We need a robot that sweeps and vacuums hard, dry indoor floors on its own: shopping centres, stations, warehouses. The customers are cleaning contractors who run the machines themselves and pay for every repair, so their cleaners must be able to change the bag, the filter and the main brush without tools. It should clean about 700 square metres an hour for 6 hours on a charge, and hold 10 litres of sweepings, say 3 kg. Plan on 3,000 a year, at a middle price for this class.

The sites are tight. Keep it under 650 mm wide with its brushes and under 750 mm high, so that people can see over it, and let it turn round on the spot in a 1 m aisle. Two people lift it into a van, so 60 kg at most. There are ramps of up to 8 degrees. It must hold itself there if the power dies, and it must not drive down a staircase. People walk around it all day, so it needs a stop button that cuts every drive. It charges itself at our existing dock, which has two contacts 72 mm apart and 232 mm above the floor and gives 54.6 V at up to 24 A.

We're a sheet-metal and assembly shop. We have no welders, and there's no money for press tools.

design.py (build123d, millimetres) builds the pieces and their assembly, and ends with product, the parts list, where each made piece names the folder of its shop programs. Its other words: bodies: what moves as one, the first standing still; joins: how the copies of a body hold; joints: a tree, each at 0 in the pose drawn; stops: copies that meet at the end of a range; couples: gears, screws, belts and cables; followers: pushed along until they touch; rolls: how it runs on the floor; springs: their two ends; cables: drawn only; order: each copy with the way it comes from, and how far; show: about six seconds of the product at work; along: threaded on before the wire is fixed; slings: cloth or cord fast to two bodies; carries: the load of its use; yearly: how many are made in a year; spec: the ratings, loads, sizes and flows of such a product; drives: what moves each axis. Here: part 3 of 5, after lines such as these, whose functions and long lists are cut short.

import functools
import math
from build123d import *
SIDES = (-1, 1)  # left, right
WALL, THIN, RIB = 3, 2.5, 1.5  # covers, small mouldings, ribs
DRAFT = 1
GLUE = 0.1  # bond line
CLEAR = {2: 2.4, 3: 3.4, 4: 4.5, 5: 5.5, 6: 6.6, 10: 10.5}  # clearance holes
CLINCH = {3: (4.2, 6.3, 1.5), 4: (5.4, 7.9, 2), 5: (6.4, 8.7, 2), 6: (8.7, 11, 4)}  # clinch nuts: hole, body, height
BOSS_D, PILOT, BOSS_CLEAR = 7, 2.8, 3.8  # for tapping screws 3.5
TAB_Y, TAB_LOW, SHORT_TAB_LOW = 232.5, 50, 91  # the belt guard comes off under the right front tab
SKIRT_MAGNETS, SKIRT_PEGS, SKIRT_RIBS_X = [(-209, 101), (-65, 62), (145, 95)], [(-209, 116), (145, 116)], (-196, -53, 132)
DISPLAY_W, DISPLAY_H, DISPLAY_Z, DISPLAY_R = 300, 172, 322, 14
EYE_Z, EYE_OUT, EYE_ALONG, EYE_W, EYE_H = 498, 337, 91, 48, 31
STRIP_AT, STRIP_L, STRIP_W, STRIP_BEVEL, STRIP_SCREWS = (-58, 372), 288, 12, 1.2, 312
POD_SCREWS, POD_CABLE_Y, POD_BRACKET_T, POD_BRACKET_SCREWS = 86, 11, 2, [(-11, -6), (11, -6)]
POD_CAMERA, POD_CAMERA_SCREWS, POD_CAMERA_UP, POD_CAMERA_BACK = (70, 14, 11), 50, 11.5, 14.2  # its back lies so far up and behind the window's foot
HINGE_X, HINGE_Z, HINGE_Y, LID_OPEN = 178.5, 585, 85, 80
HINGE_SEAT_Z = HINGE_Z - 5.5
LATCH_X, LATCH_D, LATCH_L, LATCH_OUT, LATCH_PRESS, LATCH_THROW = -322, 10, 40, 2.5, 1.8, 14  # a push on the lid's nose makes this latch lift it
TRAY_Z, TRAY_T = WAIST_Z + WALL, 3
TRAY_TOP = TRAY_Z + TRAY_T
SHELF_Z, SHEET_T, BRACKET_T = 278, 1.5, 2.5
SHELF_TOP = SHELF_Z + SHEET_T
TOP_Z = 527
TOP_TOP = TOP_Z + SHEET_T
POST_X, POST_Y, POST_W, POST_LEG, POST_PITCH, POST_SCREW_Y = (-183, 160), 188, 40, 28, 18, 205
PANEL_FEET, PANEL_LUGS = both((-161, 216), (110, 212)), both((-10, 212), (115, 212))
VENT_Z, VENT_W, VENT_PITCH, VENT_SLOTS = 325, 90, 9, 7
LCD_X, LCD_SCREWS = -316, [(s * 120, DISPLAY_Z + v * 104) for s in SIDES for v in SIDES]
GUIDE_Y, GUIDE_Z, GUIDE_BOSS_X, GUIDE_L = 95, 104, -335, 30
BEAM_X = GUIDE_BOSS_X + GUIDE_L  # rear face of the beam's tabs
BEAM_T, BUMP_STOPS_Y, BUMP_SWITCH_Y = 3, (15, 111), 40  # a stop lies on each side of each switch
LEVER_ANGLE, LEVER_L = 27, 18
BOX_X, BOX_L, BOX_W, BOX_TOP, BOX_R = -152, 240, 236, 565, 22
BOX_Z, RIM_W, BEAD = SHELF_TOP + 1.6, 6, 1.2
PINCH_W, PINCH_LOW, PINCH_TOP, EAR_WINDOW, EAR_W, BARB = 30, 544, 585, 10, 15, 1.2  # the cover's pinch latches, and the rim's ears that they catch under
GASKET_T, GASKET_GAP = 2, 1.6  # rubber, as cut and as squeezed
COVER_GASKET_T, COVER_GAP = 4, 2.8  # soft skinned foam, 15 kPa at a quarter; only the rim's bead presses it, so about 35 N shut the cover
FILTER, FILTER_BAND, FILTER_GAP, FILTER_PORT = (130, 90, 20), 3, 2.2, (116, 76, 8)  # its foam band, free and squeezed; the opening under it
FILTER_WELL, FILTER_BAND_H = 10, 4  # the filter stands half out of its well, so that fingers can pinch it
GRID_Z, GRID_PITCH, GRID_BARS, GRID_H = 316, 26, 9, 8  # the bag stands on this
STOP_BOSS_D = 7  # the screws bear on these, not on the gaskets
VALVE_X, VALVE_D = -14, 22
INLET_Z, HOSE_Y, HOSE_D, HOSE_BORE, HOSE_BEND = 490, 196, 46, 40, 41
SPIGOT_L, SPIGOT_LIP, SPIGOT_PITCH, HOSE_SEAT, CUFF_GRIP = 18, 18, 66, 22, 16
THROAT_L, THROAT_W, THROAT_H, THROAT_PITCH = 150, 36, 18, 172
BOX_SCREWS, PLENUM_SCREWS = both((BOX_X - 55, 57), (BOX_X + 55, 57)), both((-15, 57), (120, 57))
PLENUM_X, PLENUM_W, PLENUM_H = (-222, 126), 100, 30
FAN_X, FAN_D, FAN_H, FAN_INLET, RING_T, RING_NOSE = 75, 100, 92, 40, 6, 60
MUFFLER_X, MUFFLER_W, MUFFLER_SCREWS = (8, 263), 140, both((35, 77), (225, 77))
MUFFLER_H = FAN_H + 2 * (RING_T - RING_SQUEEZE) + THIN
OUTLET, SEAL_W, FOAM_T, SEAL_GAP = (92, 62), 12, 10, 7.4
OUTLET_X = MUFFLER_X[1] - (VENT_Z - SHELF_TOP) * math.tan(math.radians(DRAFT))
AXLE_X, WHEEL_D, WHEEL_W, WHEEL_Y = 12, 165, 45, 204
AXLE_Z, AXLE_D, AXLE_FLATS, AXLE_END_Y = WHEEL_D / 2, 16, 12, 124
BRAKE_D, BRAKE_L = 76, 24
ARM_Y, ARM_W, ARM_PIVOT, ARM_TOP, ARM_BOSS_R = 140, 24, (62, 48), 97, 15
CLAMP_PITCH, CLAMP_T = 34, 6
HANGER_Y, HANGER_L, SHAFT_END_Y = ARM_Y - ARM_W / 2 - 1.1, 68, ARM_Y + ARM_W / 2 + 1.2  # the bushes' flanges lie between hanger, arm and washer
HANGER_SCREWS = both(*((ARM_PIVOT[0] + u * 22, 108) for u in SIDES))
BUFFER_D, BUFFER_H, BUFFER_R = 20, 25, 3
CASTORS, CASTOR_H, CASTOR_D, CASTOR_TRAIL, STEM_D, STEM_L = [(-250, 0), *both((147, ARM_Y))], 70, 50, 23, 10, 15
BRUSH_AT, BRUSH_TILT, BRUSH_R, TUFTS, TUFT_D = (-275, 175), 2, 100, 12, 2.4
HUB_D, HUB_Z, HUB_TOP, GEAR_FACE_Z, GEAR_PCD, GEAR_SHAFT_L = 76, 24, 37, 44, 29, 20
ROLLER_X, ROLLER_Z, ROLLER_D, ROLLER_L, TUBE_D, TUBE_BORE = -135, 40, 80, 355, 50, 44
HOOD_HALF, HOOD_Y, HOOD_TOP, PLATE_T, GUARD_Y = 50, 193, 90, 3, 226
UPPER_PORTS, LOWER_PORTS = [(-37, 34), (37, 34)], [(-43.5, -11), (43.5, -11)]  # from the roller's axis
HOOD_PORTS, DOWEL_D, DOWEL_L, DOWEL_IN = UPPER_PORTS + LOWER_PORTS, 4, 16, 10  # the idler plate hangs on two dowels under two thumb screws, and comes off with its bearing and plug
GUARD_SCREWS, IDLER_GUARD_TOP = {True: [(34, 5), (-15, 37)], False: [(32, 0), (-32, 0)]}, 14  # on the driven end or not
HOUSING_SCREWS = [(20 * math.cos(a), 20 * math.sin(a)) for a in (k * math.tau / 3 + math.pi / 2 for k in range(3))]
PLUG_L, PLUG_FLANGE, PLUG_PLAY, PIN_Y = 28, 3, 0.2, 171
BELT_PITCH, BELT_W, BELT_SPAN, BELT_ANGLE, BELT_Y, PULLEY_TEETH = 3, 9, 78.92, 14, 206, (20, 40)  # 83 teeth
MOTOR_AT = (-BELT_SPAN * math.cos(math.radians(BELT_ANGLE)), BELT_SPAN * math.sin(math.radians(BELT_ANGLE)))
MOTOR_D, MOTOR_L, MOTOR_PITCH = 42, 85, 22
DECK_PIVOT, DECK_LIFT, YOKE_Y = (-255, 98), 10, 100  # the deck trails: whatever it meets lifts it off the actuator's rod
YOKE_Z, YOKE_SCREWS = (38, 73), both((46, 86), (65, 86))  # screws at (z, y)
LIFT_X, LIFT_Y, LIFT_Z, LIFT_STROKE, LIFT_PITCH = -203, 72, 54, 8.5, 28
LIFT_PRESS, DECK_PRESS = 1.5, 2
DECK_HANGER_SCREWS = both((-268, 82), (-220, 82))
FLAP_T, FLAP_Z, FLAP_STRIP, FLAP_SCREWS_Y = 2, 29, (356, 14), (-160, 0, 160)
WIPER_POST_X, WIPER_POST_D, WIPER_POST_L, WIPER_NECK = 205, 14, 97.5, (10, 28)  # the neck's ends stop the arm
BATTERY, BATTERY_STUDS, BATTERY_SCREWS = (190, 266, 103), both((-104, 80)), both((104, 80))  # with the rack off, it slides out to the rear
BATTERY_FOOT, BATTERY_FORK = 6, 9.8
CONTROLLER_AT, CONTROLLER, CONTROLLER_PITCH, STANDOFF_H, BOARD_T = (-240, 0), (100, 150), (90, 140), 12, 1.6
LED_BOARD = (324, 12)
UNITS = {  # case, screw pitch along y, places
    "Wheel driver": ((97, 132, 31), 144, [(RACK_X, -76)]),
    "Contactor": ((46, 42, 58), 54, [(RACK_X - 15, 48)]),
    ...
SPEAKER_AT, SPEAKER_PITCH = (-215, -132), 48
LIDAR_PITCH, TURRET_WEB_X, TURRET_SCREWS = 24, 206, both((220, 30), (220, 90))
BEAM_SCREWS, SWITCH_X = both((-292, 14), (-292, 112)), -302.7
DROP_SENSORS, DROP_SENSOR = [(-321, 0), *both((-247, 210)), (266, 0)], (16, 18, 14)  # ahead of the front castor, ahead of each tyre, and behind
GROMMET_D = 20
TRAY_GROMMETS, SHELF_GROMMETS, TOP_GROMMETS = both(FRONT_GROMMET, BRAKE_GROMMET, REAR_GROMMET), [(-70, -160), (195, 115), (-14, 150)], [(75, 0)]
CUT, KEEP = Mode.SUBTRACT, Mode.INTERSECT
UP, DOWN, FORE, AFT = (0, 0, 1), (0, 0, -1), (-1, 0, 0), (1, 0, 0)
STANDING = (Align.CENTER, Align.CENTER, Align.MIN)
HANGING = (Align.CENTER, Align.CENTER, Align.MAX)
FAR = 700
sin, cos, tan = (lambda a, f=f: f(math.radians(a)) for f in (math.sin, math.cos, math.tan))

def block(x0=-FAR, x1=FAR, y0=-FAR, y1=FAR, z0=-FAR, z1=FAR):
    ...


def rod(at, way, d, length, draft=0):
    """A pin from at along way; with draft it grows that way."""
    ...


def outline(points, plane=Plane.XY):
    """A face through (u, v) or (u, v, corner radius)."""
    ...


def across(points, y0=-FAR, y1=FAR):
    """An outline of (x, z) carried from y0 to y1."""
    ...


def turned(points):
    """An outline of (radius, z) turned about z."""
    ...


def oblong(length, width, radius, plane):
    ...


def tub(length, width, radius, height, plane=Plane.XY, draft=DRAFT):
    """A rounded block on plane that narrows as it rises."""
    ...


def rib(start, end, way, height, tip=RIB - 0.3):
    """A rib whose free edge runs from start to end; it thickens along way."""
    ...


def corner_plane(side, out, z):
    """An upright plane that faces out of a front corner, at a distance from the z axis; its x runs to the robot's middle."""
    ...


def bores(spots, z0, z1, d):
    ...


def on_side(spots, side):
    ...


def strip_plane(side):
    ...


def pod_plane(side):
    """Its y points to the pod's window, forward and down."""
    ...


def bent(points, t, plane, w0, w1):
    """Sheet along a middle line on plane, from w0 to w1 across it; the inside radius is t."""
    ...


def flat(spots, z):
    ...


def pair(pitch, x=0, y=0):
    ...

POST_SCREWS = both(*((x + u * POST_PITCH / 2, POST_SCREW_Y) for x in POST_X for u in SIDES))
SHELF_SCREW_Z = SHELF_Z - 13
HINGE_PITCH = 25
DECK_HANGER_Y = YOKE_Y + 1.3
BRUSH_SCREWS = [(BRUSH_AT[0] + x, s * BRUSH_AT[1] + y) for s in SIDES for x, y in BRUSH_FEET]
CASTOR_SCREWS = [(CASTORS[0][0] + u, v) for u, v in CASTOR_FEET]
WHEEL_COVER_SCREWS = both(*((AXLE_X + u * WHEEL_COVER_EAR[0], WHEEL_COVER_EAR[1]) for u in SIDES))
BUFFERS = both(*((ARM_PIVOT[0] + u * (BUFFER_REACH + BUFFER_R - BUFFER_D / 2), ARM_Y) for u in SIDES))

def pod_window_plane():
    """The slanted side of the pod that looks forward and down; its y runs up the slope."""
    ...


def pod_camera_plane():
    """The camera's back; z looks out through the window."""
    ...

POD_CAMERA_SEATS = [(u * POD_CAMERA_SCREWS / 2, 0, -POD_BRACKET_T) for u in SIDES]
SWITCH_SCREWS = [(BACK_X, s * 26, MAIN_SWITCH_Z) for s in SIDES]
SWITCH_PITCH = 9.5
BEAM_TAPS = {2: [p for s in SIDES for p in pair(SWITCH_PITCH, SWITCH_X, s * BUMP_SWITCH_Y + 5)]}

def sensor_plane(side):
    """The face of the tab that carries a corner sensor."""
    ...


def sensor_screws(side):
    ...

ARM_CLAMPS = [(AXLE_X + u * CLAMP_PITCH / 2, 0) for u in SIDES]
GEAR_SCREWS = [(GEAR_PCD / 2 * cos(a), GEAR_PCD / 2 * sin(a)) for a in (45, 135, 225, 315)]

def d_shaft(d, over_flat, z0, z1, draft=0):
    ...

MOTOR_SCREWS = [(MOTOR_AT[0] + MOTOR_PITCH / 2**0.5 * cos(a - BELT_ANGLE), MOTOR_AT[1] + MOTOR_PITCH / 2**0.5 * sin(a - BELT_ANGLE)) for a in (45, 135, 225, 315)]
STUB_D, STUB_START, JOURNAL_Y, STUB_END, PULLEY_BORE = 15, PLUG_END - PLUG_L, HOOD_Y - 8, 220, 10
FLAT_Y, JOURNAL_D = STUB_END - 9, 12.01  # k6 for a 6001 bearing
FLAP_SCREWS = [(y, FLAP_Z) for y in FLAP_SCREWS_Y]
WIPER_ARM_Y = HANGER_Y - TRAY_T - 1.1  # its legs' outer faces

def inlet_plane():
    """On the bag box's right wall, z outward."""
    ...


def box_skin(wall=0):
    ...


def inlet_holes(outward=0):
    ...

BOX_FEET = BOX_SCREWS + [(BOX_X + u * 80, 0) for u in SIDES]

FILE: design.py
def make_bag_box():
    floor, (length, width, _), height, rim = BOX_Z + WALL, FILTER, FILTER_WELL, BOX_W / 2 + RIM_W
    with BuildPart() as box:
        add(box_skin())
        with BuildSketch(Plane((BOX_X, 0, BOX_TOP))):  # the rim, and its ears with their windows
            RectangleRounded(BOX_L + 2 * RIM_W, 2 * rim, BOX_R + RIM_W)
            RectangleRounded(PINCH_W + 16, 2 * (rim + EAR_W), 4)
            with GridLocations(0, 2 * rim + EAR_WINDOW, 1, 2):
                RectangleRounded(PINCH_W + 2, EAR_WINDOW, 0.5, mode=CUT)
        extrude(amount=-WALL)
        with BuildSketch(Plane((BOX_X, 0, BOX_TOP))):  # the sealing bead
            RectangleRounded(BOX_L, BOX_W, BOX_R)
            RectangleRounded(BOX_L - 2 * BEAD, BOX_W - 2 * BEAD, BOX_R - BEAD, mode=CUT)
        extrude(amount=BEAD)
        add(box_skin(WALL), mode=CUT)
        for s in SIDES:  # ribs stiffen the walls and keep the bag off them
            for u in (-80, -40, 0, 40, 80):
                for out, along, half in ((Vector(s, 0), Vector(0, 1), BOX_L / 2), (Vector(0, s), Vector(1, 0), BOX_W / 2)):
                    at = Vector(BOX_X, 0, floor + 110) + along * u
                    add(rib(at + out * (half - 11), at + out * half, DOWN, 111, 1) & box_skin(WALL / 2))
        grow = 2 * (FILTER_GAP + height / 2 * tan(0.6))  # the filter's well
        add(tub(length + grow + 4.6, width + grow + 4.6, 6.5, height, Plane((BOX_X, 0, floor)), 0.6))
        add(tub(length + grow, width + grow, 4.2, height, Plane((BOX_X, 0, floor + height), AFT, DOWN), 0.6), mode=CUT)
        add(bores(BOX_FEET, SHELF_TOP, BOX_Z, STOP_BOSS_D))
        extrude(oblong(*FILTER_PORT, Plane((BOX_X, 0, BOX_Z))), WALL, dir=UP, mode=CUT)
        for x, y in BOX_SCREWS:
            add(rod((x, y, floor + 9), DOWN, BOSS_D, 9, DRAFT))
        add(bores(BOX_SCREWS, SHELF_TOP, BOX_Z + 10, PILOT) + inlet_holes(), mode=CUT)
    return box.part


def make_bag_grid():
    """Carries the bag clear of the filter, so that air leaves all of the bag's floor and sides."""
    half, low = GRID_PITCH * (GRID_BARS - 1) / 2, GRID_Z - GRID_H
    with BuildPart() as grid:
        for u in (k * GRID_PITCH - half for k in range(GRID_BARS)):
            add([rib((u, -half, low), (u, half, low), UP, GRID_H, 1.8), rib((-half, u, low), (half, u, low), UP, GRID_H, 1.8)])
        for foot in (Vector(u * (half - GRID_PITCH), v * (half - GRID_PITCH), BOX_Z + WALL) for u in SIDES for v in SIDES):  # cross-shaped legs
            add([rib(foot - Vector(arm), foot + Vector(arm), UP, GRID_Z - foot.Z, RIB) for arm in ((4, 0), (0, 4))])
    return grid.part


COVER_Z, COVER_LIP, PINCH_Y = BOX_TOP + BEAD + COVER_GAP, 14, BOX_W / 2 + RIM_W + 0.5


def pinch_latch(side):
    """A U-spring whose tab stands above the cover: 11 N toward the middle draw its barb out of the ear, and the same grip lifts the cover."""
    top, ear, catch, bend = COVER_Z + THIN, EAR_WINDOW - 0.5, BOX_TOP - WALL, PINCH_LOW + THIN
    section = [(-1, top), (-1, COVER_Z), (0, COVER_Z), (0.3, PINCH_LOW, 4), (ear - 0.5, PINCH_LOW, 4), (ear - 0.3, catch - 6), (ear + BARB, catch - 1), (ear + BARB, catch), (ear - 0.3, catch),
               (ear - 0.6, PINCH_TOP, 0.8), (ear - 2.6, PINCH_TOP, 0.8), (ear - 3, bend, 1.6), (THIN + 0.3, bend, 1.6), (THIN, top)]
    return Solid.extrude(outline([(side * (PINCH_Y + y), *rest) for y, *rest in section], Plane.YZ.offset(BOX_X - PINCH_W / 2)), (PINCH_W, 0, 0))


def make_box_cover():
    top, under = COVER_Z + THIN, Plane((BOX_X, 0, COVER_Z), AFT, DOWN)
    ring = lambda inset, depth: oblong(BOX_L - 2 * (WALL + inset), BOX_W - 2 * (WALL + inset), BOX_R - WALL - inset, under.offset(depth)).outer_wire()
    with BuildPart() as cover:
        add(Solid.make_loft([ring(0.3, 0), ring(0.5, COVER_LIP - 5), ring(1.8, COVER_LIP)], True))  # the lip leads it into the box before the latches catch
        add(Solid.make_loft([ring(2.9, 0), ring(2.7, COVER_LIP)], True), mode=CUT)
        extrude(oblong(BOX_L + 2 * RIM_W, BOX_W + 2 * RIM_W, BOX_R + RIM_W, Plane((BOX_X, 0, COVER_Z))), THIN, dir=UP)
        add([pinch_latch(s) for s in SIDES])
        for u in range(-90, 91, 30):  # ribs against the suction
            add(rib((BOX_X + u, -116, top + 8), (BOX_X + u, 116, top + 8), DOWN, 8, RIB))
            add(rib((BOX_X - 118, u, top + 8), (BOX_X + 118, u, top + 8), DOWN, 8, RIB))
    return cover.part


def make_cover_gasket():
    with BuildPart() as gasket:
        with BuildSketch():
            RectangleRounded(BOX_L + 5, BOX_W + 5, BOX_R + 2.5)
            RectangleRounded(BOX_L - 2 * WALL, BOX_W - 2 * WALL, BOX_R - WALL, mode=CUT)
        extrude(amount=COVER_GASKET_T)
    return gasket.part


def make_box_gasket():
    with BuildPart() as gasket:
        with BuildSketch():
            RectangleRounded(136, 132, 10)
            RectangleRounded(*FILTER_PORT, mode=CUT)
            with Locations(*((x - BOX_X, y) for x, y in BOX_SCREWS)):
                Circle(STOP_BOSS_D / 2 + 0.3, mode=CUT)
        extrude(amount=GASKET_T)
    return gasket.part


PLENUM_L, PLENUM_MID = PLENUM_X[1] - PLENUM_X[0], sum(PLENUM_X) / 2


def plenum_flange(thickness, hole):
    with BuildPart() as flange:
        with BuildSketch():
            with Locations((PLENUM_MID, 0)):
                RectangleRounded(PLENUM_L + 16, PLENUM_W + 30, 8)
                RectangleRounded(PLENUM_L - 2 * WALL, PLENUM_W - 2 * WALL, 25 - WALL, mode=CUT)
            with Locations(*BOX_SCREWS, *PLENUM_SCREWS):
                Circle(hole / 2, mode=CUT)
        extrude(amount=-thickness)
    return flange.part


def plenum_skin(wall=0):
    return tub(PLENUM_L - 2 * wall, PLENUM_W - 2 * wall, 25 - wall, PLENUM_H - wall, Plane((PLENUM_MID, 0, 0), AFT, DOWN), 2)


def make_plenum():
    with BuildPart() as plenum:
        add([plenum_skin(), plenum_flange(WALL, CLEAR[4]), *bores(BOX_SCREWS + PLENUM_SCREWS, 0, GASKET_GAP, STOP_BOSS_D + 1)])
        add([plenum_skin(WALL), *bores(BOX_SCREWS + PLENUM_SCREWS, 0, GASKET_GAP, CLEAR[4])], mode=CUT)
    return plenum.part


def make_plenum_gasket():
    return plenum_flange(GASKET_T, STOP_BOSS_D + 1.6)


def make_fan_ring():
    r = FAN_D / 2
    with BuildPart() as ring:
        add(turned([(25, -2.5), (RING_NOSE / 2 - 0.3, -2.5), (RING_NOSE / 2, 0), (r + 6, 0), (r + 5.5, RING_T + 12), (r + 0.5, RING_T + 12), (r - 1, RING_T + 9), (r - 1.2, RING_T), (24.7, RING_T)]))
    return ring.part


def muffler_skin(wall=0):
    x0, x1 = MUFFLER_X
    shell = tub(x1 - x0 - 2 * wall, MUFFLER_W - 2 * wall, 16 - wall, MUFFLER_H - wall, Plane(((x0 + x1) / 2, 0, 0)))
    return shell.fuse(rod((FAN_X, 0, MUFFLER_H + 3.5 - wall), DOWN, RING_NOSE + 2 * THIN - 2 * wall, 5, 2))  # the dimple takes the upper ring's nose


def outlet_plane():
    return Plane((OUTLET_X, 0, VENT_Z - SHELF_TOP), (0, 1, 0), (cos(DRAFT), 0, sin(DRAFT)))


def outlet_room():
    return Solid.extrude(oblong(*OUTLET, 8, Plane((MUFFLER_X[1] - 5, 0, VENT_Z - SHELF_TOP), (0, 1, 0), AFT)), (60, 0, 0))


def muffler_notch():
    return Solid.extrude(outline([(FAN_X + 71, 0), (FAN_X + 89, 0), (FAN_X + 88, 14, 4), (FAN_X + 72, 14, 4)], Plane.XZ.offset(-MUFFLER_W / 2 + 5)), (0, 30, 0))


def make_muffler():
    with BuildPart() as muffler:
        add(muffler_skin())
        with BuildSketch():
            with Locations(*((x, y - math.copysign(5, y)) for x, y in MUFFLER_SCREWS)):
                RectangleRounded(22, 26, 6)
            with Locations(*MUFFLER_SCREWS):
                Circle(CLEAR[4] / 2, mode=CUT)
        extrude(amount=WALL)
        add([muffler_skin(THIN), outlet_room(), muffler_notch()], mode=CUT)
    return muffler.part


LINER, LINER_X = (84, 110), 211


def make_muffler_liner():
    with BuildPart() as liner:
        extrude(oblong(*LINER, 5, Plane.XY), FOAM_T, dir=UP)
    return liner.part


def make_outlet_seal():
    with BuildPart() as seal:
        with BuildSketch():
            RectangleRounded(OUTLET[0] + 2 * SEAL_W, OUTLET[1] + 2 * SEAL_W, 8 + SEAL_W)
            RectangleRounded(*OUTLET, 8, mode=CUT)
        extrude(amount=FOAM_T)
    return seal.part


# ---------------------------------------------------------------- electrics
CONTACT_D, CONTACT_H, CONTACT_STUD = 30, 6, 18


def make_charging_contact():
    with BuildPart() as contact:
        add(turned([(0, -CONTACT_STUD), (2.4, -CONTACT_STUD), (3, 0.6 - CONTACT_STUD), (3, -2), (2.3, -2), (2.3, 0), (CONTACT_D / 2, 0), (CONTACT_D / 2, CONTACT_H - 1), (CONTACT_D / 2 - 1, CONTACT_H), (0, CONTACT_H)]))
    return contact.part


def make_controller_board():
    with BuildPart() as board:
        with BuildSketch():
            Rectangle(*CONTROLLER)
            with GridLocations(*CONTROLLER_PITCH, 2, 2):
                Circle(1.6, mode=CUT)
        extrude(amount=BOARD_T)
    return board.part


def make_led_board():
    with BuildPart() as board:
        with BuildSketch():
            Rectangle(*LED_BOARD)
            with GridLocations(STRIP_SCREWS, 0, 2, 1):
                Circle(BOSS_CLEAR / 2, mode=CUT)
        extrude(amount=BOARD_T)
    return board.part


# ---------------------------------------------------------------- standard parts
NUT_H = 5.2  # ISO 4032, M6


def button_screw(d, length):
    r, k = {3: (2.85, 1.65), 4: (3.8, 2.2), 5: (4.75, 2.75), 8: (7, 4.4)}[d]
    with BuildPart() as screw:
        add(turned([(0, -length), (0.38 * d, -length), (d / 2, 0.12 * d - length), (d / 2, 0), (r, 0), (r, 0.2 * k), (0.8 * r, 0.65 * k), (0.43 * r, k), (0, k)]))
        with BuildSketch(Plane.XY.offset(k)):
            RegularPolygon(0.31 * d, 6, major_radius=False)
        extrude(amount=-0.55 * k, mode=CUT)
    return screw.part


def cap_screw(d, length):
    r = {2: 1.9, 6: 5}[d]
    with BuildPart() as screw:
        add(turned([(0, -length), (0.38 * d, -length), (d / 2, 0.12 * d - length), (d / 2, 0), (r, 0), (r, d), (0, d)]))
        with BuildSketch(Plane.XY.offset(d)):
            RegularPolygon(0.4 * d, 6, major_radius=False)
        extrude(amount=-0.55 * d, mode=CUT)
    return screw.part


def sunk_screw(d, length):
    return turned([(0, -length), (0.38 * d, -length), (d / 2, 0.12 * d - length), (d / 2, -0.62 * d), (1.12 * d, 0), (0, 0)])


def tapping_screw(length):
    return turned([(0, -length), (0.35, -length), (1.75, 2.8 - length), (1.75, 0), (3.3, 0), (3.3, 1.7), (2.25, 2.9), (0, 2.9)])


def set_screw(length):
    return rod((0, 0, 0), DOWN, 4, length)


def shoulder_screw(length):
    """ISO 7379, 8 on M6; its shoulder ends at z = 0."""
    with BuildPart() as screw:
        add(turned([(0, -11), (2.4, -11), (3, -10.4), (3, 0), (3.98, 0), (3.98, length), (6.5, length), (6.5, length + 5.5), (0, length + 5.5)]))
        with BuildSketch(Plane.XY.offset(length + 5.5)):
            RegularPolygon(2, 6, major_radius=False)
        extrude(amount=-3.3, mode=CUT)
    return screw.part


def lock_nut(d):
    flats, high, top = {4: (7, 3.2, 5), 6: (10, 5.2, 7), 10: (16, 8.4, 11.4)}[d]
    with BuildPart() as nut:
        with BuildSketch():
            RegularPolygon(flats / 2, 6, major_radius=False)
        extrude(amount=high)
        Cylinder(0.45 * flats, top, align=STANDING)
        Hole(d / 2)
    return nut.part


def clinch_nut(d):
    shank, body, high = CLINCH[d]
    return turned([(d / 2, -0.9), (shank / 2, -0.9), (shank / 2, 0), (body / 2, 0), (body / 2, high), (d / 2, high)])


def sleeve(bore, outside, z0, z1):
    return turned([(bore / 2, z0), (outside / 2, z0), (outside / 2, z1), (bore / 2, z1)])


def plain_nut():
    with BuildPart() as nut:
        with BuildSketch():
            RegularPolygon(5, 6, major_radius=False)
        extrude(amount=NUT_H)
        Hole(3)
    return nut.part


def flanged_bush(bore, outside, length, flange):
    """The flange stands on z = 0."""
    r = bore / 2
    return turned([(r, 1 - length), (outside / 2, 1 - length), (outside / 2, 0), (flange / 2, 0), (flange / 2, 1), (r, 1)])


def make_inner_ring():
    return turned([(6, 0), (8.55, 0), (8.55, 2), (11.5, 2), (11.5, 6), (8.55, 6), (8.55, 8), (6, 8)])


def make_outer_ring():
    half = [(11.55, 2.05), (8.6, 2.05), (8.6, 3.7), (11.5, 3.7), (11.5, 4), (14, 4)]
    return turned([(r, 4 + z) for r, z in half] + [(r, 4 - z) for r, z in half[::-1]])


def make_thumb_screw():
    return turned([(0, -12), (1.5, -12), (2, -11.5), (2, 0), (4, 0), (4, 6), (8, 6, 0.5), (8, 9.5, 0.5), (0, 9.5)])


def make_dowel():
    r = DOWEL_D / 2
    return turned([(0, 0), (r - 0.4, 0), (r, 0.4), (r, DOWEL_L - 0.4), (r - 0.4, DOWEL_L), (0, DOWEL_L)])


def make_buffer():
    return turned([(0, -12), (3, -12), (3, 0), (BUFFER_D / 2, 0), (BUFFER_D / 2, BUFFER_H, BUFFER_R), (0, BUFFER_H)])


def grommet(sheet):
    r = GROMMET_D / 2
    return turned([(8, -1.5), (r + 2, -1.5), (r + 2, 0), (r, 0), (r, sheet), (r + 2, sheet), (r + 2, sheet + 1.5), (8, sheet + 1.5)])


RIM_R = 66


def make_hub_stator():
    """z points outward from the wheel's middle."""
    inner = AXLE_END_Y - WHEEL_Y
    with BuildPart() as stator:
        add(turned([(4, inner), (AXLE_D / 2, inner), (AXLE_D / 2, -14), (56, -14), (56, 14), (AXLE_D / 2, 14), (AXLE_D / 2, 19), (0, 19), (0, inner + 8), (4, inner + 8)]))
        add([block(y0=s * AXLE_FLATS / 2, y1=s * FAR, z1=ARM_Y + ARM_W / 2 + 0.5 - WHEEL_Y) for s in SIDES], mode=CUT)
        add([block(s * (AXLE_D / 2 - 2.6), s * FAR, z1=ARM_Y + ARM_W / 2 + 0.5 - WHEEL_Y) - block(y0=-3.8, y1=3.8) for s in SIDES], mode=CUT)
    return stator.part


def make_hub_brake():
    face = -WHEEL_W / 2 - 1
    return turned([(AXLE_D / 2, face), (BRAKE_D / 2, face), (BRAKE_D / 2, face - BRAKE_L, 2), (AXLE_D / 2, face - BRAKE_L)])


def make_hub_rotor():
    w, seat = WHEEL_W / 2, AXLE_D / 2 + 0.03
    return turned([(seat, -w), (24, -w), (30, 3 - w), (RIM_R - 5, 3 - w), (RIM_R - 4, 1 - w), (RIM_R, 1 - w), (RIM_R, w - 1), (RIM_R - 4, w - 1), (RIM_R - 5, w - 3), (30, w - 3), (24, w), (0, w),
                   (0, 19.2), (seat, 19.2), (seat, 14.3), (56.5, 14.3), (56.5, -14.3), (seat, -14.3)])


def make_tyre():
    w, r = WHEEL_W / 2, WHEEL_D / 2
    tread = [p for z in (-8, 8) for p in ((r, z - 1.5), (r - 2, z - 1), (r - 2, z + 1), (r, z + 1.5))]
    return turned([(RIM_R, -w), (r, -w, 11), *tread, (r, w, 11), (RIM_R, w)])


CASTOR_AXLE = Plane((CASTOR_TRAIL, 0, CASTOR_D / 2 - CASTOR_H), z_dir=(0, 1, 0))


def make_castor_stem():
    with BuildPart() as stem:
        with BuildSketch():
            RegularPolygon(9.5, 6, major_radius=False)
        extrude(amount=-4)
        add(turned([(0, STEM_L), (STEM_D / 2 - 1, STEM_L), (STEM_D / 2, STEM_L - 1), (STEM_D / 2, -4), (16.4, -4), (18.4, -5.9), (4, -5.9), (4, -12.1), (5.8, -12.1), (3.6, -14), (0, -14)]))  # stem, upper race and king pin
    return stem.part


def make_castor_fork():
    x, _, z = CASTOR_AXLE.origin
    with BuildPart() as fork:
        add(bent([(-13.5, z - 8), (-13.5, -11), (13.5, -11), (13.5, z - 8)], 2, Plane.YZ, -20, x + 8))
        add(across([(-20, -10), (-20, -18), (x - 6, z - 8, 6), (x + 8, z - 8, 5), (20, -18), (20, -10)]), mode=KEEP)
        add(turned([(0, -10), (20, -10), (18.4, -6), (0, -6)]))
        add(rod((0, 0, 0), DOWN, 8.2, 13), mode=CUT)
        add(rod((x, -18, z), (0, 1, 0), 6, 36))
    return fork.part


def make_castor_wheel():
    r = CASTOR_D / 2
    side = [(3.1, 12.3), (7.4, 12.3), (7.4, 5), (17, 5), (19, 10), (r, 10, 3.2)]
    return turned(side + [(p[0], -p[1], *p[2:]) for p in side[::-1]]).moved(CASTOR_AXLE.location)


def make_gear_motor():
    with BuildPart() as motor:
        with Locations((0, 0, GEAR_FACE_Z)):
            Cylinder(18, 33, align=STANDING)
            Cylinder(17.8, 90, align=STANDING)
            Cylinder(10, 2.5, align=HANGING)
        add(bores([(0, 0)], 0, GEAR_FACE_Z + 12, 8.06) + bores(GEAR_SCREWS, GEAR_FACE_Z, GEAR_FACE_Z + 7, 3), mode=CUT)
    return motor.part


def make_gear_shaft():
    end = GEAR_FACE_Z - GEAR_SHAFT_L
    with BuildPart() as shaft:
        add([d_shaft(8, 7, end, end + 15), rod((0, 0, end + 15), UP, 8, GEAR_SHAFT_L - 3.1)])
        add(rod((0, 0, end), UP, 4, 10), mode=CUT)
    return shaft.part


MOTOR_TAPS = [(u * MOTOR_PITCH / 2, v * MOTOR_PITCH / 2) for u in SIDES for v in SIDES]


def make_roller_motor():
    with BuildPart() as motor:
        Cylinder(MOTOR_D / 2, MOTOR_L, align=HANGING)
        chamfer(motor.edges().group_by(Axis.Z)[0], 2)
        Cylinder(8, 2, align=STANDING)
        add(bores([(0, 0)], -60, 2, 6.06) + bores(MOTOR_TAPS, -6, 0, 3), mode=CUT)
    return motor.part


def make_roller_motor_shaft():
    with BuildPart() as shaft:
        add([rod((0, 0, -59.9), UP, 6, 59.9 + FLAT_Y - HOOD_Y), d_shaft(6, 5.5, FLAT_Y - HOOD_Y, STUB_END - HOOD_Y)])
    return shaft.part


PULLEY_FACE, PULLEY_FLANGE, PULLEY_HUB = 10.3, 1.2, 7.5
SET_SCREW_Z = PULLEY_FACE / 2 + PULLEY_FLANGE + PULLEY_HUB / 2
tip_radius = lambda teeth: teeth * BELT_PITCH / math.tau - 0.38

def pulley(teeth, bore, hub):
    """HTD 3M; z = 0 is the middle of the belt."""
    r = tip_radius(teeth)
    with BuildPart() as wheel:
        with BuildSketch():
            Circle(r)
            with PolarLocations(r - 0.3, teeth):
                Circle(0.95, mode=CUT)
        extrude(amount=PULLEY_FACE / 2, both=True)
        add([rod((0, 0, s * PULLEY_FACE / 2), (0, 0, s), 2 * r + 4, PULLEY_FLANGE) for s in SIDES] + [rod((0, 0, PULLEY_FACE / 2), UP, hub, PULLEY_FLANGE + PULLEY_HUB)])
        Hole(bore / 2)
        add(rod((0, 0, SET_SCREW_Z), AFT, 4, hub), mode=CUT)
    return wheel.part


def make_belt():
    loops = []
    for grow in (1.2, 0):
        small, large = (tip_radius(n) + grow for n in PULLEY_TEETH)
        a = math.degrees(math.acos((large - small) / BELT_SPAN))
        near, far = ([Vector(x + r * cos(a), s * r * sin(a)) for s in SIDES] for x, r in ((0, large), (BELT_SPAN, small)))
        loops.append(Wire([Edge.make_three_point_arc(near[0], (-large, 0), near[1]), Edge.make_three_point_arc(far[0], (BELT_SPAN + small, 0), far[1]), *map(Edge.make_line, near, far)]))
    with BuildPart() as belt:
        extrude(Face(loops[0], loops[1:]), BELT_W / 2, both=True)
    return belt.part


def make_roller_brush():
    """Its rows are chevrons whose ends lead, so they carry the dirt to the throat."""
    rows, tufts, twist = 4, 24, 60
    pitch, length = (ROLLER_L - 36) / (tufts - 1), (ROLLER_D - TUBE_D) / 2 + 0.6
    ways = [(k * pitch - ROLLER_L / 2 + 18, 360 * row / rows + twist * abs(2 * k / (tufts - 1) - 1)) for row in range(rows) for k in range(tufts)]
    with BuildPart() as brush:
        add(sleeve(TUBE_BORE, TUBE_D, -ROLLER_L / 2, ROLLER_L / 2))
        add([block(y0=-2.1, y1=2.1, z0=s * (PIN_Y - 2.1), z1=s * FAR) for s in SIDES], mode=CUT)  # drive notches
        add([rod(((TUBE_D / 2 - 1) * cos(a), (TUBE_D / 2 - 1) * sin(a), z), (cos(a), sin(a), 0), 7, length) for z, a in ways])
    return brush.part


LIFT_TIP_X = ROLLER_X - HOOD_HALF - BRACKET_T


def make_lift_case():
    """z runs from its nose into the case."""
    with BuildPart() as case:
        extrude(oblong(40, 26, 6, Plane.XY), 95, dir=UP)
        add(bores([(0, 0)], 0, 28.1 + LIFT_PRESS, 10.1) + bores([(s * LIFT_PITCH / 2, 0) for s in SIDES], 0, 8, 4), mode=CUT)
    return case.part


def make_lift_rod():
    return turned([(0, LIFT_X - LIFT_TIP_X), (5, LIFT_X - LIFT_TIP_X, 4), (5, 28), (0, 28)])


def make_fan_housing():
    r = FAN_D / 2
    with BuildPart() as housing:
        add(turned([(FAN_INLET / 2, 0), (r, 0), (r, 44), (32, 50), (32, 72), (r, 76), (r, FAN_H), (0, FAN_H), (0, 80), (4.03, 80), (4.03, 38), (r - 3, 38), (r - 3, 3), (FAN_INLET / 2, 3)]))
        with Locations((0, 0, 26)), PolarLocations(r, 8):  # outlets
            Box(12, 22, 16, mode=CUT)
    return housing.part


def make_fan_impeller():
    with BuildPart() as impeller:
        add(turned([(0, 12), (6, 14), (14, 22), (44, 24), (44, 26), (4, 28), (4, 79.9), (0, 79.9)]))
        with Locations((0, 0, 15)), PolarLocations(29, 9):
            Box(26, 1.2, 19, rotation=(0, 0, 35))
    return impeller.part


def make_filter():
    length, width, height = FILTER
    with BuildPart() as cassette:
        extrude(oblong(length, width, 2, Plane.XY), height, dir=UP)
        with Locations((0, 0, height)), GridLocations(10, 0, 12, 1):  # pleats
            Box(4, width - 8, height - 2, align=HANGING, mode=CUT)
        with GridLocations(10, 0, 11, 1):
            Box(4, width - 8, height - 2, align=STANDING, mode=CUT)
    return cassette.part


def make_filter_band():
    length, width, _ = FILTER
    with BuildPart() as band:
        with BuildSketch(Plane.XY.offset((FILTER_WELL - FILTER_BAND_H) / 2)):
            RectangleRounded(length + 2 * FILTER_BAND, width + 2 * FILTER_BAND, 2 + FILTER_BAND)
            RectangleRounded(length, width, 2, mode=CUT)
        extrude(amount=FILTER_BAND_H)
    return band.part


def make_relief_valve():
    """Shut; its groove sits in the shelf."""
    r = VALVE_D / 2
    return turned([(0, -12), (r - 2, -12), (r + 0.8, -2), (r + 0.8, 0), (r, 0), (r, SHEET_T), (r + 3, SHEET_T), (r + 3, SHEET_T + 3), (0, SHEET_T + 3)])


BAG = (208, 206, 244)


def make_dust_bag():
    seat, low = inlet_plane().offset(-WALL), GRID_Z
    with BuildPart() as bag:
        extrude(oblong(*BAG[:2], 20, Plane((BOX_X, 0, low))), BAG[2], dir=UP)
        add(rod(seat.origin, -seat.z_dir, HOSE_BORE + 12, 12))  # collar
        extrude(oblong(BAG[0] - 2, BAG[1] - 2, 19, Plane((BOX_X, 0, low + 1))), BAG[2] - 2, dir=UP, mode=CUT)
        add(rod(seat.origin, -seat.z_dir, HOSE_BORE - 1.2, SPIGOT_LIP), mode=CUT)
    return bag.part


def make_hose():
    start, end, cross = Vector(ROLLER_X, 0, HOOD_TOP + THROAT_H + HOSE_SEAT), inlet_plane().offset(HOSE_SEAT), 200
    knee = end.origin + end.z_dir * ((HOSE_Y - end.origin.Y) / cos(DRAFT))
    with BuildPart() as hose:
        with BuildLine() as path:
            FilletPolyline(start, (ROLLER_X, 0, cross), (ROLLER_X, HOSE_Y, cross), knee, end.origin, radius=HOSE_BEND)
        with BuildSketch(Plane(start)):
            Circle(HOSE_D / 2)
            Circle(HOSE_BORE / 2, mode=CUT)
        sweep(path=path.wire())
    return hose.part


def make_hose_cuff():
    r, bore = HOSE_D / 2, HOSE_BORE / 2
    return turned([(bore, WALL + 1), (r, WALL + 1), (r, HOSE_SEAT - 5), (r + 2.5, HOSE_SEAT - 2), (r + 2.5, HOSE_SEAT + CUFF_GRIP), (r, HOSE_SEAT + CUFF_GRIP), (r, HOSE_SEAT), (bore, HOSE_SEAT)])


def make_hose_clip():
    with BuildPart() as clip:
        with Locations((-HOSE_D / 2 - 3, 0, 0)):
            Box(7, 14, 9)
        Cylinder(HOSE_D / 2 + 0.6, 9)
        Hole(HOSE_D / 2 - 0.1)
    return clip.part


def make_battery():
    length, width, height = BATTERY
    with BuildPart() as battery:
        extrude(oblong(length, width, 8, Plane.XY.offset(BATTERY_FOOT)), height, dir=UP)
        for x, y in BATTERY_SCREWS:  # runners, with an ear behind and a fork in front
            extrude(oblong(2 * x + 18, 24, 4, Plane((0, y, 0))), 3, dir=UP)
            extrude(oblong(length - 4, 24, 4, Plane((0, y, 0))), BATTERY_FOOT, dir=UP)
            extrude(oblong(26, 24, 4, Plane((4 - x, y, 0))), BATTERY_FORK, dir=UP)
            extrude(oblong(28.4, 8.4, 4.1, Plane((-x - 10, y, 0))), BATTERY_FORK, dir=UP, mode=CUT)
        add(bores(BATTERY_SCREWS, 0, 3, CLEAR[5]), mode=CUT)
        with Locations((length / 2, 0, 85)):  # its plug
            Box(16, 150, 22)
    return battery.part


def eared_case(name, fins=0):
    (length, width, height), pitch, _ = UNITS[name]
    with BuildPart() as case:
        extrude(oblong(length, width, 3, Plane.XY), height, dir=UP)
        extrude(oblong(min(length, 30), pitch + 10, 3, Plane.XY), 2, dir=UP)
        add(bores(pair(pitch), 0, 2, CLEAR[4]), mode=CUT)
        if fins:
            with Locations((0, 0, height)), GridLocations(0, width / (fins + 1), 1, fins):
                Box(length, 4, 8, align=HANGING, mode=CUT)
    return case.part


def make_main_switch():
    """Behind the rack's back tab; z points out to its knob."""
    with BuildPart() as switch:
        extrude(oblong(64, 38, 5, Plane.XY), 24, dir=DOWN)
        Cylinder(15.5, 37, align=STANDING)
        extrude(oblong(7, 28, 2, Plane.XY.offset(37)), 9, dir=UP)
        add(bores([p[1:2] + (0,) for p in SWITCH_SCREWS], -8, 0, 4), mode=CUT)
    return switch.part


def make_speaker():
    with BuildPart() as speaker:
        with BuildSketch():
            SlotOverall(SPEAKER_PITCH + 10, 12, rotation=90)
            Circle(20)
            with Locations(*pair(SPEAKER_PITCH)):
                Circle(CLEAR[3] / 2, mode=CUT)
        extrude(amount=2)
        add(turned([(0, 2), (18, 2), (12, 9), (12, 16), (0, 16)]))
    return speaker.part


def make_screen():
    """z points forward from its ears."""
    with BuildPart() as screen:
        extrude(oblong(276, 176, 3, Plane.XY.offset(-7)), 9, dir=UP)
        spots = [(y, z - DISPLAY_Z) for y, z in LCD_SCREWS]
        with BuildSketch():
            with Locations(*((u, v - math.copysign(7, v)) for u, v in spots)):
                RectangleRounded(14, 28, 3)
            with Locations(*spots):
                Circle(BOSS_CLEAR / 2, mode=CUT)
        extrude(amount=-2)
    return screen.part


def module(length, width, height, radius, pitch, barrel=None):
    """A sensor that stands on z = 0 and looks along z, with two M3 holes in its back."""
    with BuildPart() as sensor:
        extrude(oblong(length, width, radius, Plane.XY), height, dir=UP)
        if barrel:
            Cylinder(barrel[0] / 2, barrel[1], align=STANDING)
        add(bores([(s * pitch / 2, 0) for s in SIDES], 0, 6, 3), mode=CUT)
    return sensor.part


def make_pod_camera():
    with BuildPart() as camera:
        add(module(*POD_CAMERA, 3, POD_CAMERA_SCREWS))
        with Locations((0, 0, POD_CAMERA[2])), GridLocations(POD_CAMERA_SCREWS, 0, 2, 1):  # lenses
            Cylinder(4, 0.6, align=STANDING)
    return camera.part


def make_drop_sensor():
    with BuildPart() as sensor:
        extrude(oblong(*DROP_SENSOR[:2], 2, Plane.XY), DROP_SENSOR[2], dir=DOWN)
        Hole(CLEAR[3] / 2)
    return sensor.part


def make_switch_case():
    with BuildPart() as case:
        with Locations((0, 2.2, 0)):
            Box(19.8, 10.2, 6.4, align=STANDING)
        with GridLocations(SWITCH_PITCH, 0, 2, 1):
            Hole(1.2)
        with Locations((-8, -6, 3.2), (0.8, -6, 3.2), (8, -6, 3.2)):  # solder tabs
            Box(0.5, 6.4, 3.2)
    return case.part


LEVER_HINGE = (-8.6, 7.9)


def make_switch_lever():
    with BuildPart() as lever:
        with Locations(Location((*LEVER_HINGE, 3.2), (0, 0, LEVER_ANGLE))):
            Cylinder(0.6, 3.6)
            Box(LEVER_L, 0.3, 3.6, align=(Align.MIN, Align.CENTER, Align.CENTER))
    return lever.part


def hinge_leaf(way, y0, y1):
    """Its back lies on z = 0; its barrel reaches from y0 to y1."""
    with BuildPart() as leaf:
        add([block(way * 5.8, way * 20, -20, 20, 0, 5), block(0, way * 6, y0, y1, 0, 5), rod((0, y0, 5.5), (0, 1, 0), 11, y1 - y0)])
        with Locations(*flat(pair(HINGE_PITCH, way * HINGE_PITCH / 2), 5)):
            CounterSinkHole(2.15, 4.48, counter_sink_angle=90)
        add(rod((0, -19.5, 5.5), (0, 1, 0), 5, 39), mode=Mode.ADD if way > 0 else CUT)
    return leaf.part


def make_latch_case():
    r, floor = LATCH_D / 2, LATCH_OUT - 30 - LATCH_PRESS
    return turned([(0, -LATCH_L), (r - 0.5, -LATCH_L), (r, 0.5 - LATCH_L), (r, 0), (6.25, 0), (6.25, 0.6), (3.3, 0.6), (3.3, floor), (0, floor)])


def make_latch_plunger():
    return turned([(0, LATCH_OUT - 30), (3.25, LATCH_OUT - 30), (3.25, LATCH_OUT, 1), (0, LATCH_OUT)])


def make_stop_body():
    return turned([(0, -14), (8, -14), (8, 0), (10, 0), (10, 5), (4.05, 5), (4.05, -4), (0, -4)])


def make_stop_head():
    return turned([(0, 0), (4, 0), (4, 13), (15, 13), (15, 27, 2), (0, 27)])


def make_stop_contacts():
    with BuildPart() as contacts:
        with Locations((0, 0, -9)):
            Box(17.8, 17.8, 25, align=HANGING)
        add(rod((0, 0, -9), DOWN, 16, 5), mode=CUT)
    return contacts.part


# ---------------------------------------------------------------- where each copy stands
PLACES, SETS = {}, {}  # piece: its places; set: the names of its copies
LEFT, RIGHT = (0, -1, 0), (0, 1, 0)
HAND = {-1: "left", 1: "right"}


def place(piece, spots=(Location(),), *sets):
    """Adds copies of a piece, to the set of that name and to others."""
    for spot in spots:
        PLACES.setdefault(piece, []).append(spot.location if isinstance(spot, Plane) else spot if isinstance(spot, Location) else Pos(*spot))
        for name in (piece, *sets):
            SETS.setdefault(name, []).append(f"{piece}-{len(PLACES[piece])}")


def drive_in(piece, points, way, *sets):
    """Screws whose heads bear at points and whose shanks run along way."""
    place(piece, [Plane(p, z_dir=-Vector(way)) for p in points], *sets)


def copies(shape, piece):
    return [spot * shape for spot in PLACES[piece]]


for name in ("Tray", "Shelf", "Top plate", "Turret bracket", "Electronics tray", "Bumper beam", "Deck yoke", "Deck hanger", "Wheel hanger", "Bag box", "Box cover", "Dust bag", "Hose",
             "Bumper", "Left skirt", "Right skirt", "Rear skirt", "Front trim", "Front shell", "Display window", "Left panel", "Right panel", "Rear cover", "Top band", "Lid", "Rear arch", "Top panel"):
    place(name)

# Frame
place("Post", [Location((x, s * POST_Y, TRAY_TOP), (0, 0, 90 - s * 90)) for x in POST_X for s in SIDES])
drive_in("Screw M5x8", flat(POST_SCREWS, TRAY_Z), UP, "post feet")
drive_in("Screw M5x8", flat(POST_SCREWS, TOP_TOP), DOWN, "post heads")
drive_in("Screw M4x8", flat(TURRET_SCREWS, TOP_TOP + 2), DOWN, "turret screws")
place("Tray grommet", flat(TRAY_GROMMETS, TRAY_Z))
place("Sheet grommet", flat(SHELF_GROMMETS, SHELF_Z), "shelf grommets")
place("Sheet grommet", flat(TOP_GROMMETS, TOP_Z), "top grommets")
place("Castor bracket", flat(CASTORS[:1], 0))
drive_in("Screw M5x12", flat(CASTOR_SCREWS, TRAY_TOP), DOWN, "castor feet")
place("Nut M10", flat(CASTORS[:1], CASTOR_H + BRACKET_T))
CASTOR_NAMES, CASTOR_CARRIERS = ("front castor", "left castor", "right castor"), ("frame", "left arm", "right arm")
for name, carrier, (x, y) in zip(CASTOR_NAMES, CASTOR_CARRIERS, CASTORS):
    for piece, *sets in (("Castor stem", carrier), ("Castor fork",), ("Castor wheel",)):
        place(piece, [(x, y, CASTOR_H)], name, *sets)
on_shaft = lambda y, way: Plane((ARM_PIVOT[0], y, ARM_PIVOT[1]), z_dir=way)
place("Rocker shaft", [on_shaft(0, RIGHT)])
place("Buffer", [Plane(p, z_dir=DOWN) for p in flat(BUFFERS, TRAY_Z)])

ROLLER_AXIS = Vector(ROLLER_X, 0, ROLLER_Z)
on_deck = lambda spots, y: [ROLLER_AXIS + Vector(x, y, z) for x, z in spots]
brush_frame = lambda s: Location((BRUSH_AT[0], s * BRUSH_AT[1], 0), (0, -BRUSH_TILT, 0))
switch_frame = lambda s: Plane((SWITCH_X, s * BUMP_SWITCH_Y + 5, TRAY_Z - BEAM_T), LEFT, DOWN)

for s, hand in HAND.items():
    out, back, y = (0, s, 0), (0, -s, 0), s * ARM_Y
    drive_in("Screw M5x8", [(x, s * (POST_Y + SHEET_T), SHELF_SCREW_Z) for x in POST_X], back, f"{hand} shelf screws")

    # Wheel and arm
    place("Wheel arm", [(0, y, 0)], f"{hand} arm")
    for v, face in HAND.items():
        place("Pivot bush", [on_shaft(y + v * ARM_W / 2, (0, v, 0))], f"{hand} arm", f"{hand} arm {face} bush")
    place("Pivot bush", [on_shaft(s * WIPER_ARM_Y, out)], "wiper", f"{hand} wiper bush")
    place("Shaft washer", [on_shaft(s * SHAFT_END_Y, out)])
    place("Screw M8x16", [on_shaft(s * (SHAFT_END_Y + 2), out)])
    place("Wheel cover", [Location((AXLE_X, 0, 0), (0, 0, 90 - 90 * s))])
    axle = [Plane((AXLE_X, s * WHEEL_Y, AXLE_Z), AFT, out)]
    for name in ("Hub stator", "Hub brake"):
        place(name, axle, f"{hand} arm", f"{hand} hub motor")
    for name in ("Hub rotor", "Tyre"):
        place(name, axle, f"{hand} wheel", f"{hand} hub motor")
    cap_z = AXLE_Z - AXLE_FLATS / 2 - CLAMP_T
    place("Axle cap", [(AXLE_X, y, cap_z)], f"{hand} arm")
    drive_in("Cap screw M6x20", [(x, y, cap_z) for x, _ in ARM_CLAMPS], UP, f"{hand} arm", f"{hand} axle screws")

    # Side brush
    frame, brush = brush_frame(s), f"{hand} brush"
    axis = Plane(frame)
    place("Brush bracket", [(BRUSH_AT[0], s * BRUSH_AT[1], 0)])
    place("Gear motor", [frame], f"{hand} gear motor")
    place("Gear shaft", [frame], f"{hand} gear motor", brush)
    drive_in("Screw M3x8", [axis.from_local_coords(p) for p in flat(GEAR_SCREWS, GEAR_FACE_Z - BRACKET_T)], axis.z_dir, f"{hand} gear screws")
    place("Brush hub", [frame], brush)
    place("Tuft", [frame * Rot(0, 0, 360 * k / TUFTS) for k in range(TUFTS)], brush, f"{hand} tufts")
    drive_in("Hub screw", [axis.from_local_coords((0, 0, GEAR_FACE_Z - GEAR_SHAFT_L - WALL))], axis.z_dir, brush, "hub screws")

    # The roller's end
    axis, seat = Plane(ROLLER_AXIS, AFT, out), Plane(ROLLER_AXIS + Vector(0, s * HOOD_Y, 0), (s, 0, 0), back)
    place("Drive stub" if s > 0 else "Idler stub", [axis], "roller", f"{hand} stub")
    place("Roller plug", [axis], "roller")
    place("Drive pin", [Plane(axis.from_local_coords((-TUBE_D / 2, 0, PIN_Y)), z_dir=AFT)], "roller")
    place("Bearing inner ring", [seat], "roller", f"{hand} bearing")
    place("Bearing outer ring", [seat], "deck", f"{hand} bearing")
    place("Bearing housing", [seat], "deck")
    plate_y = s * (HOOD_Y + PLATE_T)
    place("Drive plate" if s > 0 else "Idler plate", [Plane(ROLLER_AXIS + Vector(0, max(plate_y, s * HOOD_Y), 0), AFT, LEFT)], "deck", f"{hand} plate")
    place("Belt guard" if s > 0 else "Idler guard", [Plane(ROLLER_AXIS + Vector(0, plate_y, 0), AFT, LEFT)], "deck", f"{hand} guard")
    drive_in("Screw M4x12", on_deck(HOUSING_SCREWS, plate_y), back, "deck", f"{hand} housing screws")
    drive_in("Screw M4x6", on_deck(GUARD_SCREWS[s > 0], plate_y + s * THIN), back, "deck", f"{hand} guard screws")
    place("Bush", [Plane((DECK_PIVOT[0], s * YOKE_Y, DECK_PIVOT[1]), z_dir=out)], "deck", f"{hand} yoke bush")
    drive_in("Shoulder screw 8x10", [(DECK_PIVOT[0], s * DECK_HANGER_Y, DECK_PIVOT[1])], out, f"{hand} deck pivot")
    place("Nut M6", [Plane((DECK_PIVOT[0], s * (DECK_HANGER_Y + TRAY_T), DECK_PIVOT[1]), z_dir=out)], f"{hand} deck nut")

    # Bumper guide
    guide = lambda x: Plane((x, s * GUIDE_Y, GUIDE_Z), z_dir=AFT)
    place("Insert M6", [guide(GUIDE_BOSS_X)], "bumper")
    place("Shoulder screw 8x30", [guide(GUIDE_BOSS_X)], "bumper", "guide screws")
    place("Bumper spring", [guide(GUIDE_BOSS_X)])
    place("Guide bush", [Plane((BEAM_X - BEAM_T, s * GUIDE_Y, GUIDE_Z), z_dir=FORE)], "guide bushes")  # the spring holds it in
    for name in ("Switch case", "Switch lever"):
        place(name, [switch_frame(s)], f"{hand} switch")

    # Side panel, corner sensor and hinge
    strip, pod, inward = strip_plane(s), pod_plane(s), lambda plane, pitch, z: [plane.from_local_coords((u * pitch / 2, 0, z)) for u in SIDES]
    place("Light strip", [strip])
    place("LED board", [strip.offset(-WALL - 9 - BOARD_T).location * Rot(0, 0, 90 - 90 * s)])
    drive_in("Tapping screw 9.5", inward(strip, STRIP_SCREWS, -WALL - 9 - BOARD_T), out, f"{hand} panel screws")
    place("Pod", [pod])
    place("Pod window", [pod.location * pod_window_plane().offset(-2.2).location])
    camera = Plane(pod.location * pod_camera_plane().location)
    place("Pod camera", [camera])
    drive_in("Screw M3x6", [camera.from_local_coords(p) for p in POD_CAMERA_SEATS], camera.z_dir, f"{hand} pod camera screws")
    place("Pod bracket", [pod])
    drive_in("Tapping screw 13", inward(pod, POD_SCREWS, -WALL), out, f"{hand} panel screws")
    drive_in("Screw M3x6", [pod.from_local_coords(p) for p in flat(POD_BRACKET_SCREWS, -WALL)], out, f"{hand} pod bracket screws")
    place("Magnet", [Plane((x, s * TAB_Y, z), z_dir=out) for x, z in SKIRT_MAGNETS], f"{hand} magnets")
    place("Corner window", [corner_plane(s, EYE_OUT + GLUE, EYE_Z)])
    place("Corner sensor", [sensor_plane(s)])
    drive_in("Screw M3x6", sensor_screws(s), sensor_plane(s).z_dir, f"{hand} sensor screws")
    drive_in("Screw M4x8", flat(on_side(PANEL_LUGS, s), TOP_TOP + WALL), DOWN, "panel lugs")
    place("Lid plate", [(0, s * HINGE_Y, HINGE_SEAT_Z)], "lid")
    place("Hinge fixed leaf", [(HINGE_X, s * HINGE_Y, HINGE_SEAT_Z)], f"{hand} hinge")
    place("Hinge moving leaf", [(HINGE_X, s * HINGE_Y, HINGE_SEAT_Z)], f"{hand} hinge", "lid")
    for u, sets in ((-1, ("lid", f"{hand} leaf screws")), (1, ("hinge screws",))):
        drive_in("Sunk screw M4x10", flat(pair(HINGE_PITCH, HINGE_X + u * HINGE_PITCH / 2, s * HINGE_Y), HINGE_SEAT_Z + 5), DOWN, *sets)

drive_in("Screw M5x10", flat(HANGER_SCREWS, TRAY_TOP), DOWN, "hanger screws")
drive_in("Screw M4x8", flat(WHEEL_COVER_SCREWS, TRAY_TOP + WALL), DOWN, "wheel cover screws")
drive_in("Screw M5x8", flat(BRUSH_SCREWS, TRAY_Z - BRACKET_T), UP, "brush feet")

# Roller deck
MOTOR_AXIS = on_deck([MOTOR_AT], 0)[0]
place("Roller hood", [ROLLER_AXIS], "deck")
place("Roller brush", [Plane(ROLLER_AXIS, AFT, RIGHT)], "roller")
place("Roller motor", [Plane(MOTOR_AXIS + Vector(0, HOOD_Y, 0), ROLLER_AXIS - MOTOR_AXIS, RIGHT)], "deck", "motor")
place("Roller motor shaft", [Plane(MOTOR_AXIS + Vector(0, HOOD_Y, 0), FORE, RIGHT)], "rotor", "motor")
drive_in("Screw M3x8", on_deck(MOTOR_SCREWS, HOOD_Y + PLATE_T), LEFT, "deck", "motor screws")
for name, axis, way, bore, length, body in (("Motor pulley", MOTOR_AXIS, FORE, 6, 5, "rotor"), ("Roller pulley", ROLLER_AXIS, AFT, PULLEY_BORE, 8, "roller")):
    seat = Plane(axis + Vector(0, BELT_Y, 0), way, RIGHT)
    place(name, [seat], body)
    drive_in(f"Set screw M4x{length}", [seat.from_local_coords((bore / 2 - 0.5 + length, 0, SET_SCREW_Z))], -Vector(way), body)
place("Belt", [Plane(ROLLER_AXIS + Vector(0, BELT_Y, 0), MOTOR_AXIS - ROLLER_AXIS, RIGHT)], "deck")
drive_in("Screw M4x12", on_deck(HOOD_PORTS, HOOD_Y + PLATE_T), LEFT, "deck", "drive plate screws")
drive_in("Thumb screw", on_deck(UPPER_PORTS, -HOOD_Y - PLATE_T), RIGHT, "deck")
place("Dowel", [Plane(p, z_dir=LEFT) for p in on_deck(LOWER_PORTS, DOWEL_IN - HOOD_Y)], "deck")
drive_in("Screw M5x8", [(LIFT_TIP_X, y, z) for z, y in YOKE_SCREWS], AFT, "deck", "yoke screws")
for name, s in (("Rear flap", 1), ("Front flap", -1)):
    wall = Plane((ROLLER_X + s * HOOD_HALF, 0, 0), (0, s, 0), (s, 0, 0))
    place(name, [wall], "deck")
    place("Flap strip", [wall.offset(FLAP_T)], "deck", f"{name} strip")
    drive_in("Screw M4x12", [wall.from_local_coords(p) for p in flat(FLAP_SCREWS, 2 * FLAP_T)], -wall.z_dir, "deck", f"{name} screws")
spigots = [Plane((ROLLER_X, 0, HOOD_TOP + THROAT_H)), inlet_plane()]
place("Hood throat", [(ROLLER_X, 0, HOOD_TOP)], "deck")
place("Hose spigot", spigots[1:])
for name, lift in (("Hose cuff", 0), ("Hose clip", WALL + SPIGOT_L / 2)):
    place(name, [spigots[0].offset(lift)], "deck")
    place(name, [spigots[1].offset(lift)])
drive_in("Screw M4x8", flat(pair(THROAT_PITCH, ROLLER_X), HOOD_TOP + WALL), DOWN, "deck", "throat screws")
drive_in("Screw M4x12", [spigots[1].from_local_coords(p) for p in flat(pair(SPIGOT_PITCH), -WALL)], spigots[1].z_dir, "inlet screws")
place("Nut M4", [spigots[1].location * Pos(*p, WALL) for p in pair(SPIGOT_PITCH)])
for name in ("Lift case", "Lift rod"):
    place(name, [Plane((LIFT_X, LIFT_Y, LIFT_Z), RIGHT, FORE)], "actuator")
drive_in("Screw M4x8", [(LIFT_X + TRAY_T, y, LIFT_Z) for _, y in pair(LIFT_PITCH, y=LIFT_Y)], FORE, "actuator screws")
drive_in("Screw M5x10", flat(DECK_HANGER_SCREWS, TRAY_TOP), DOWN, "deck hanger screws")

# Bumper beam, drop sensors and wiper
drive_in("Cap screw M2x10", flat(BEAM_TAPS[2], TRAY_Z - BEAM_T - 6.4), UP, "beam fittings")
drive_in("Screw M4x10", flat(BEAM_SCREWS, TRAY_Z - BEAM_T), UP, "beam screws")
place("Drop sensor", flat(DROP_SENSORS, TRAY_Z))
drive_in("Screw M3x20", flat(DROP_SENSORS, TRAY_Z - DROP_SENSOR[2]), UP, "drop sensor screws")
for name in ("Wiper arm", "Wiper bar", "Wiper blade"):
    place(name, [Location()], "wiper")
WIPER_STOP_Z, STOP_WASHER_T = TRAY_Z - WIPER_POST_L, 1.2
place("Wiper post", [(WIPER_POST_X, 0, WIPER_STOP_Z)])
place("Stop washer", [(WIPER_POST_X, 0, WIPER_STOP_Z - STOP_WASHER_T)])
